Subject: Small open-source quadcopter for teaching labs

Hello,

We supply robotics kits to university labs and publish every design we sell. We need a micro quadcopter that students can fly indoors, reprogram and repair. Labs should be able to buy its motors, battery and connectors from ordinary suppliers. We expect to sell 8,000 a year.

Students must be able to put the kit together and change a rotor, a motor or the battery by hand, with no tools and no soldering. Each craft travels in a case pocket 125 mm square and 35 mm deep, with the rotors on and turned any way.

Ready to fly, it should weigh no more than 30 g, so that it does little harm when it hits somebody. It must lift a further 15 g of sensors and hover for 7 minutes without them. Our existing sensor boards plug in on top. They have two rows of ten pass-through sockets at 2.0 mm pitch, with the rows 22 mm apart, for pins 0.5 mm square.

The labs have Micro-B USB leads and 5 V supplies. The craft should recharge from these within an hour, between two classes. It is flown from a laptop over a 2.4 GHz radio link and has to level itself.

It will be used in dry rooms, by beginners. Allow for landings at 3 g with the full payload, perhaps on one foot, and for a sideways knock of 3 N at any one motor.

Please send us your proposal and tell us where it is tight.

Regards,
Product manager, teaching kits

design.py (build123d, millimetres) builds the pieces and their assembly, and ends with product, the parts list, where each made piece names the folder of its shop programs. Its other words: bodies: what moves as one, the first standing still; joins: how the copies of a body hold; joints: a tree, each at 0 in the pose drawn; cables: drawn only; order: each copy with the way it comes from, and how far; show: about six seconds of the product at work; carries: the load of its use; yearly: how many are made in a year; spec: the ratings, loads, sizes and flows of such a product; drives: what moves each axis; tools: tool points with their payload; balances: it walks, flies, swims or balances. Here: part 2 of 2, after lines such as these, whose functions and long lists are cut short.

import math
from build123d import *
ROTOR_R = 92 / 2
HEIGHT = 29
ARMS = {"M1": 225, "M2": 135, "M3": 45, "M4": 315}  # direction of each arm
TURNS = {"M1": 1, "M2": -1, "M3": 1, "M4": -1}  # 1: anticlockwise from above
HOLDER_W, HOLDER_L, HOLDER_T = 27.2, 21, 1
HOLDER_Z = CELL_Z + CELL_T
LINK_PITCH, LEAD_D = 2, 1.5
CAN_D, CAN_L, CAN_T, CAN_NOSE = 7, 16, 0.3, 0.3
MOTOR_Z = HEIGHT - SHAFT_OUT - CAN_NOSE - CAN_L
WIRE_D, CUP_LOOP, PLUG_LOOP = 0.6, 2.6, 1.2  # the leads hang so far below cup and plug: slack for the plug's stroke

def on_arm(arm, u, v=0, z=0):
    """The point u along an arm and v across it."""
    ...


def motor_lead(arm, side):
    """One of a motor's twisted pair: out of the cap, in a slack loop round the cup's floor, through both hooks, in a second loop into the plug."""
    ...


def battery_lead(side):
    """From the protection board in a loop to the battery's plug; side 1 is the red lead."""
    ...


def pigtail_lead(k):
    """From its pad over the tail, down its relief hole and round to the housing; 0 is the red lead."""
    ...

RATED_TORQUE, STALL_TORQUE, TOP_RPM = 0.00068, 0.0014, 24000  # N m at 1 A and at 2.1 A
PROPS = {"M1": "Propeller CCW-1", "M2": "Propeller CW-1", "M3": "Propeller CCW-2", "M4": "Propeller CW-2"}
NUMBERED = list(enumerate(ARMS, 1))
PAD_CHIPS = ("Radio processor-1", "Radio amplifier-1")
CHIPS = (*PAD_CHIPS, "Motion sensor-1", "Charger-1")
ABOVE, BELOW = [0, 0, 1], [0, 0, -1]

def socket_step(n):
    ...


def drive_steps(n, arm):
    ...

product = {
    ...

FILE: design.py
    "joins": [
        *[[copy, "Frame board-1", "solder"] for copy in (*CHIPS, "Flight processor-1", "USB socket-1", "Power button-1", "Socket contacts-1", "Socket contacts-2")],
        *[[f"Socket contacts-{n}", "Battery holder-1", "solder"] for n in (3, 4)],
        *[[f"Socket contacts-{n}", f"Socket strip-{n}", "press"] for n in (1, 2, 3, 4)],
        *[[f"Header pins-{n}", f"Header bar-{n}", "press"] for n in (1, 2)],
        *[[f"Header pins-{n}", f"Socket contacts-{k}", "press"] for n in (1, 2) for k in (n, n + 2)],
        *[join for n, arm in NUMBERED for join in (
            [f"Motor socket pins-{n}", "Frame board-1", "solder"], [f"Motor socket pins-{n}", f"Motor socket-{n}", "press"],
            [f"Motor plug-{n}", f"Motor socket-{n}", "press"], [f"Motor mount-{n}", "Frame board-1", "snap"],
            [f"Motor can-{n}", f"Motor mount-{n}", "press"], [PROPS[arm], f"Motor shaft-{n}", "press"])],
        *[["Foam pad-1", copy, "glue"] for copy in PAD_CHIPS],
        ["Battery pouch-1", "Foam pad-1", "clamp"],  # no collar or screw: the holder squeezes the cell into the pad, and friction holds it
        ["Battery tape-1", "Battery pouch-1", "glue"], ["Battery protection board-1", "Battery pouch-1", "solder"],
        ["Battery plug-1", "Pigtail housing-1", "press"],  # this plug and the motors' hold by sprung contacts and a friction lock
    ],
    "joints": [{"name": arm, "type": "hinge", "on": "frame", "moves": f"rotor {arm}", "at": on_arm(arm, ROTOR_R, 0, MOTOR_Z + CAN_L), "axis": ABOVE} for arm in ARMS],
    "drives": [{"joint": arm, "by": [f"Motor can-{n}", f"Motor shaft-{n}"], "rated": RATED_TORQUE, "peak": STALL_TORQUE, "speed": TOP_RPM * 6, "brake": False}
               for n, arm in NUMBERED],
    "tools": [{"on": "Battery holder-1", "at": [0, 0, HOLDER_Z + HOLDER_T], "payload_kg": 0.015}],
    "carries": [{"on": ["Battery holder-1"], "newtons": 0.015 * 9.81 * 3}],  # the payload, in a landing at 3 g
    "balances": True,
    # Rails: VBAT, the cell, 3.7 V (4.2 full), 2.1 A in flight and 4 A at full throttle, by the battery lead and the pigtail (24 AWG) to BT1.
    #   VUSB, 5 V 1 A from the USB socket J2 to the charger U4, which gives the cell 0.45 A at most.
    #   VCOM, the charger's output, from USB or the cell, 1 A, to both regulators and the right row.
    #   +3V0_RADIO, U5, 500 mA, always on: radio processor and amplifier. +3V0, U6, 300 mA, switched by the radio processor:
    #   flight processor, motion sensor, barometer, memory and the left row.
    # Motors M1 to M4: 1 A each from VBAT, low-side transistors Q1 to Q4 with diodes D1 to D4, sockets J11 to J14, twisted pairs (30 AWG).
    #   All four are alike; the sockets of M2 and M4 are wired the other way round.
    #   The stall current, 2.1 A, is over the plugs' steady rating, and flows only while a rotor starts or is jammed.
    #   Resistors R1 to R4, 20 milliohm, under Q1 to Q4 show the flight processor each motor's current; it cuts off a jammed motor after 0.3 s.
    # The sensors are on the board (I2C). No brakes, encoders or fans. Stop: button SW1 has the radio processor cut +3V0, and the gates fall low.
    "cables": [
        *[{"d": WIRE_D, "finish": finish, "through": motor_lead(arm, side)} for arm in ARMS for side, finish in ((-1, "white plastic"), (1, "black rubber"))],
        *[{"d": LEAD_D, "finish": finish, "through": battery_lead(side)} for side, finish in ((1, "red plastic"), (-1, "black rubber"))],
        *[{"d": LEAD_D, "finish": finish, "through": pigtail_lead(k)} for k, finish in enumerate(("red plastic", "black rubber"))],
    ],
    "order": [
        {"put": ["Frame board-1"]},
        {"put": ["Flight processor-1"], "from": BELOW, "travel": 5},
        {"put": [*CHIPS, "USB socket-1", "Power button-1"], "from": ABOVE, "travel": 5},
        socket_step(1), socket_step(2),
        *[{"put": [f"Motor socket-{n}", f"Motor socket pins-{n}"], "from": BELOW, "travel": 5} for n, _ in NUMBERED],
        {"put": ["Pigtail housing-1"], "from": [0, 1, 0], "travel": 10},  # its leads are threaded through the relief holes and soldered
        *[step for n, arm in NUMBERED for step in drive_steps(n, arm)],
        {"put": ["Foam pad-1"], "from": ABOVE, "travel": 15},
        *[{"put": [f"Header bar-{n}", f"Header pins-{n}"], "from": BELOW, "travel": 16} for n in (1, 2)],
        {"put": ["Battery pouch-1", "Battery tape-1", "Battery protection board-1"], "from": ABOVE, "travel": 15},
        {"group": "holder", "steps": [{"put": ["Battery holder-1"]}, socket_step(3), socket_step(4)]},
        {"put": ["@holder"], "from": ABOVE, "travel": 8},
        {"put": ["Battery plug-1", "Battery sleeve-1"], "from": [1, 0, 0], "travel": 8},
    ],
    "show": [
        {"light": True, "seconds": 0.4},
        *[{"move": {arm: 360 * TURNS[arm]}, "seconds": 0.5} for arm in ARMS],  # self-test: each rotor in turn
        {"move": {arm: 3600 * TURNS[arm] for arm in ARMS}, "seconds": 3.6, "steady": True},
    ],
    "spec": {"grams": 27, "size": [None, None, HEIGHT], "volts": 3.7, "watts": 7.8, "run_hours": 0.117,
             "loads": [{"on": "Motor can-1", "newtons": 10, "way": BELOW},
                       {"on": "Motor can-3", "newtons": 3, "way": on_arm("M3", 0, 1)},
                       *[{"on": PROPS[arm], "newtons": 0.16, "way": ABOVE} for arm in ("M1", "M2")]]},  # full thrust
}
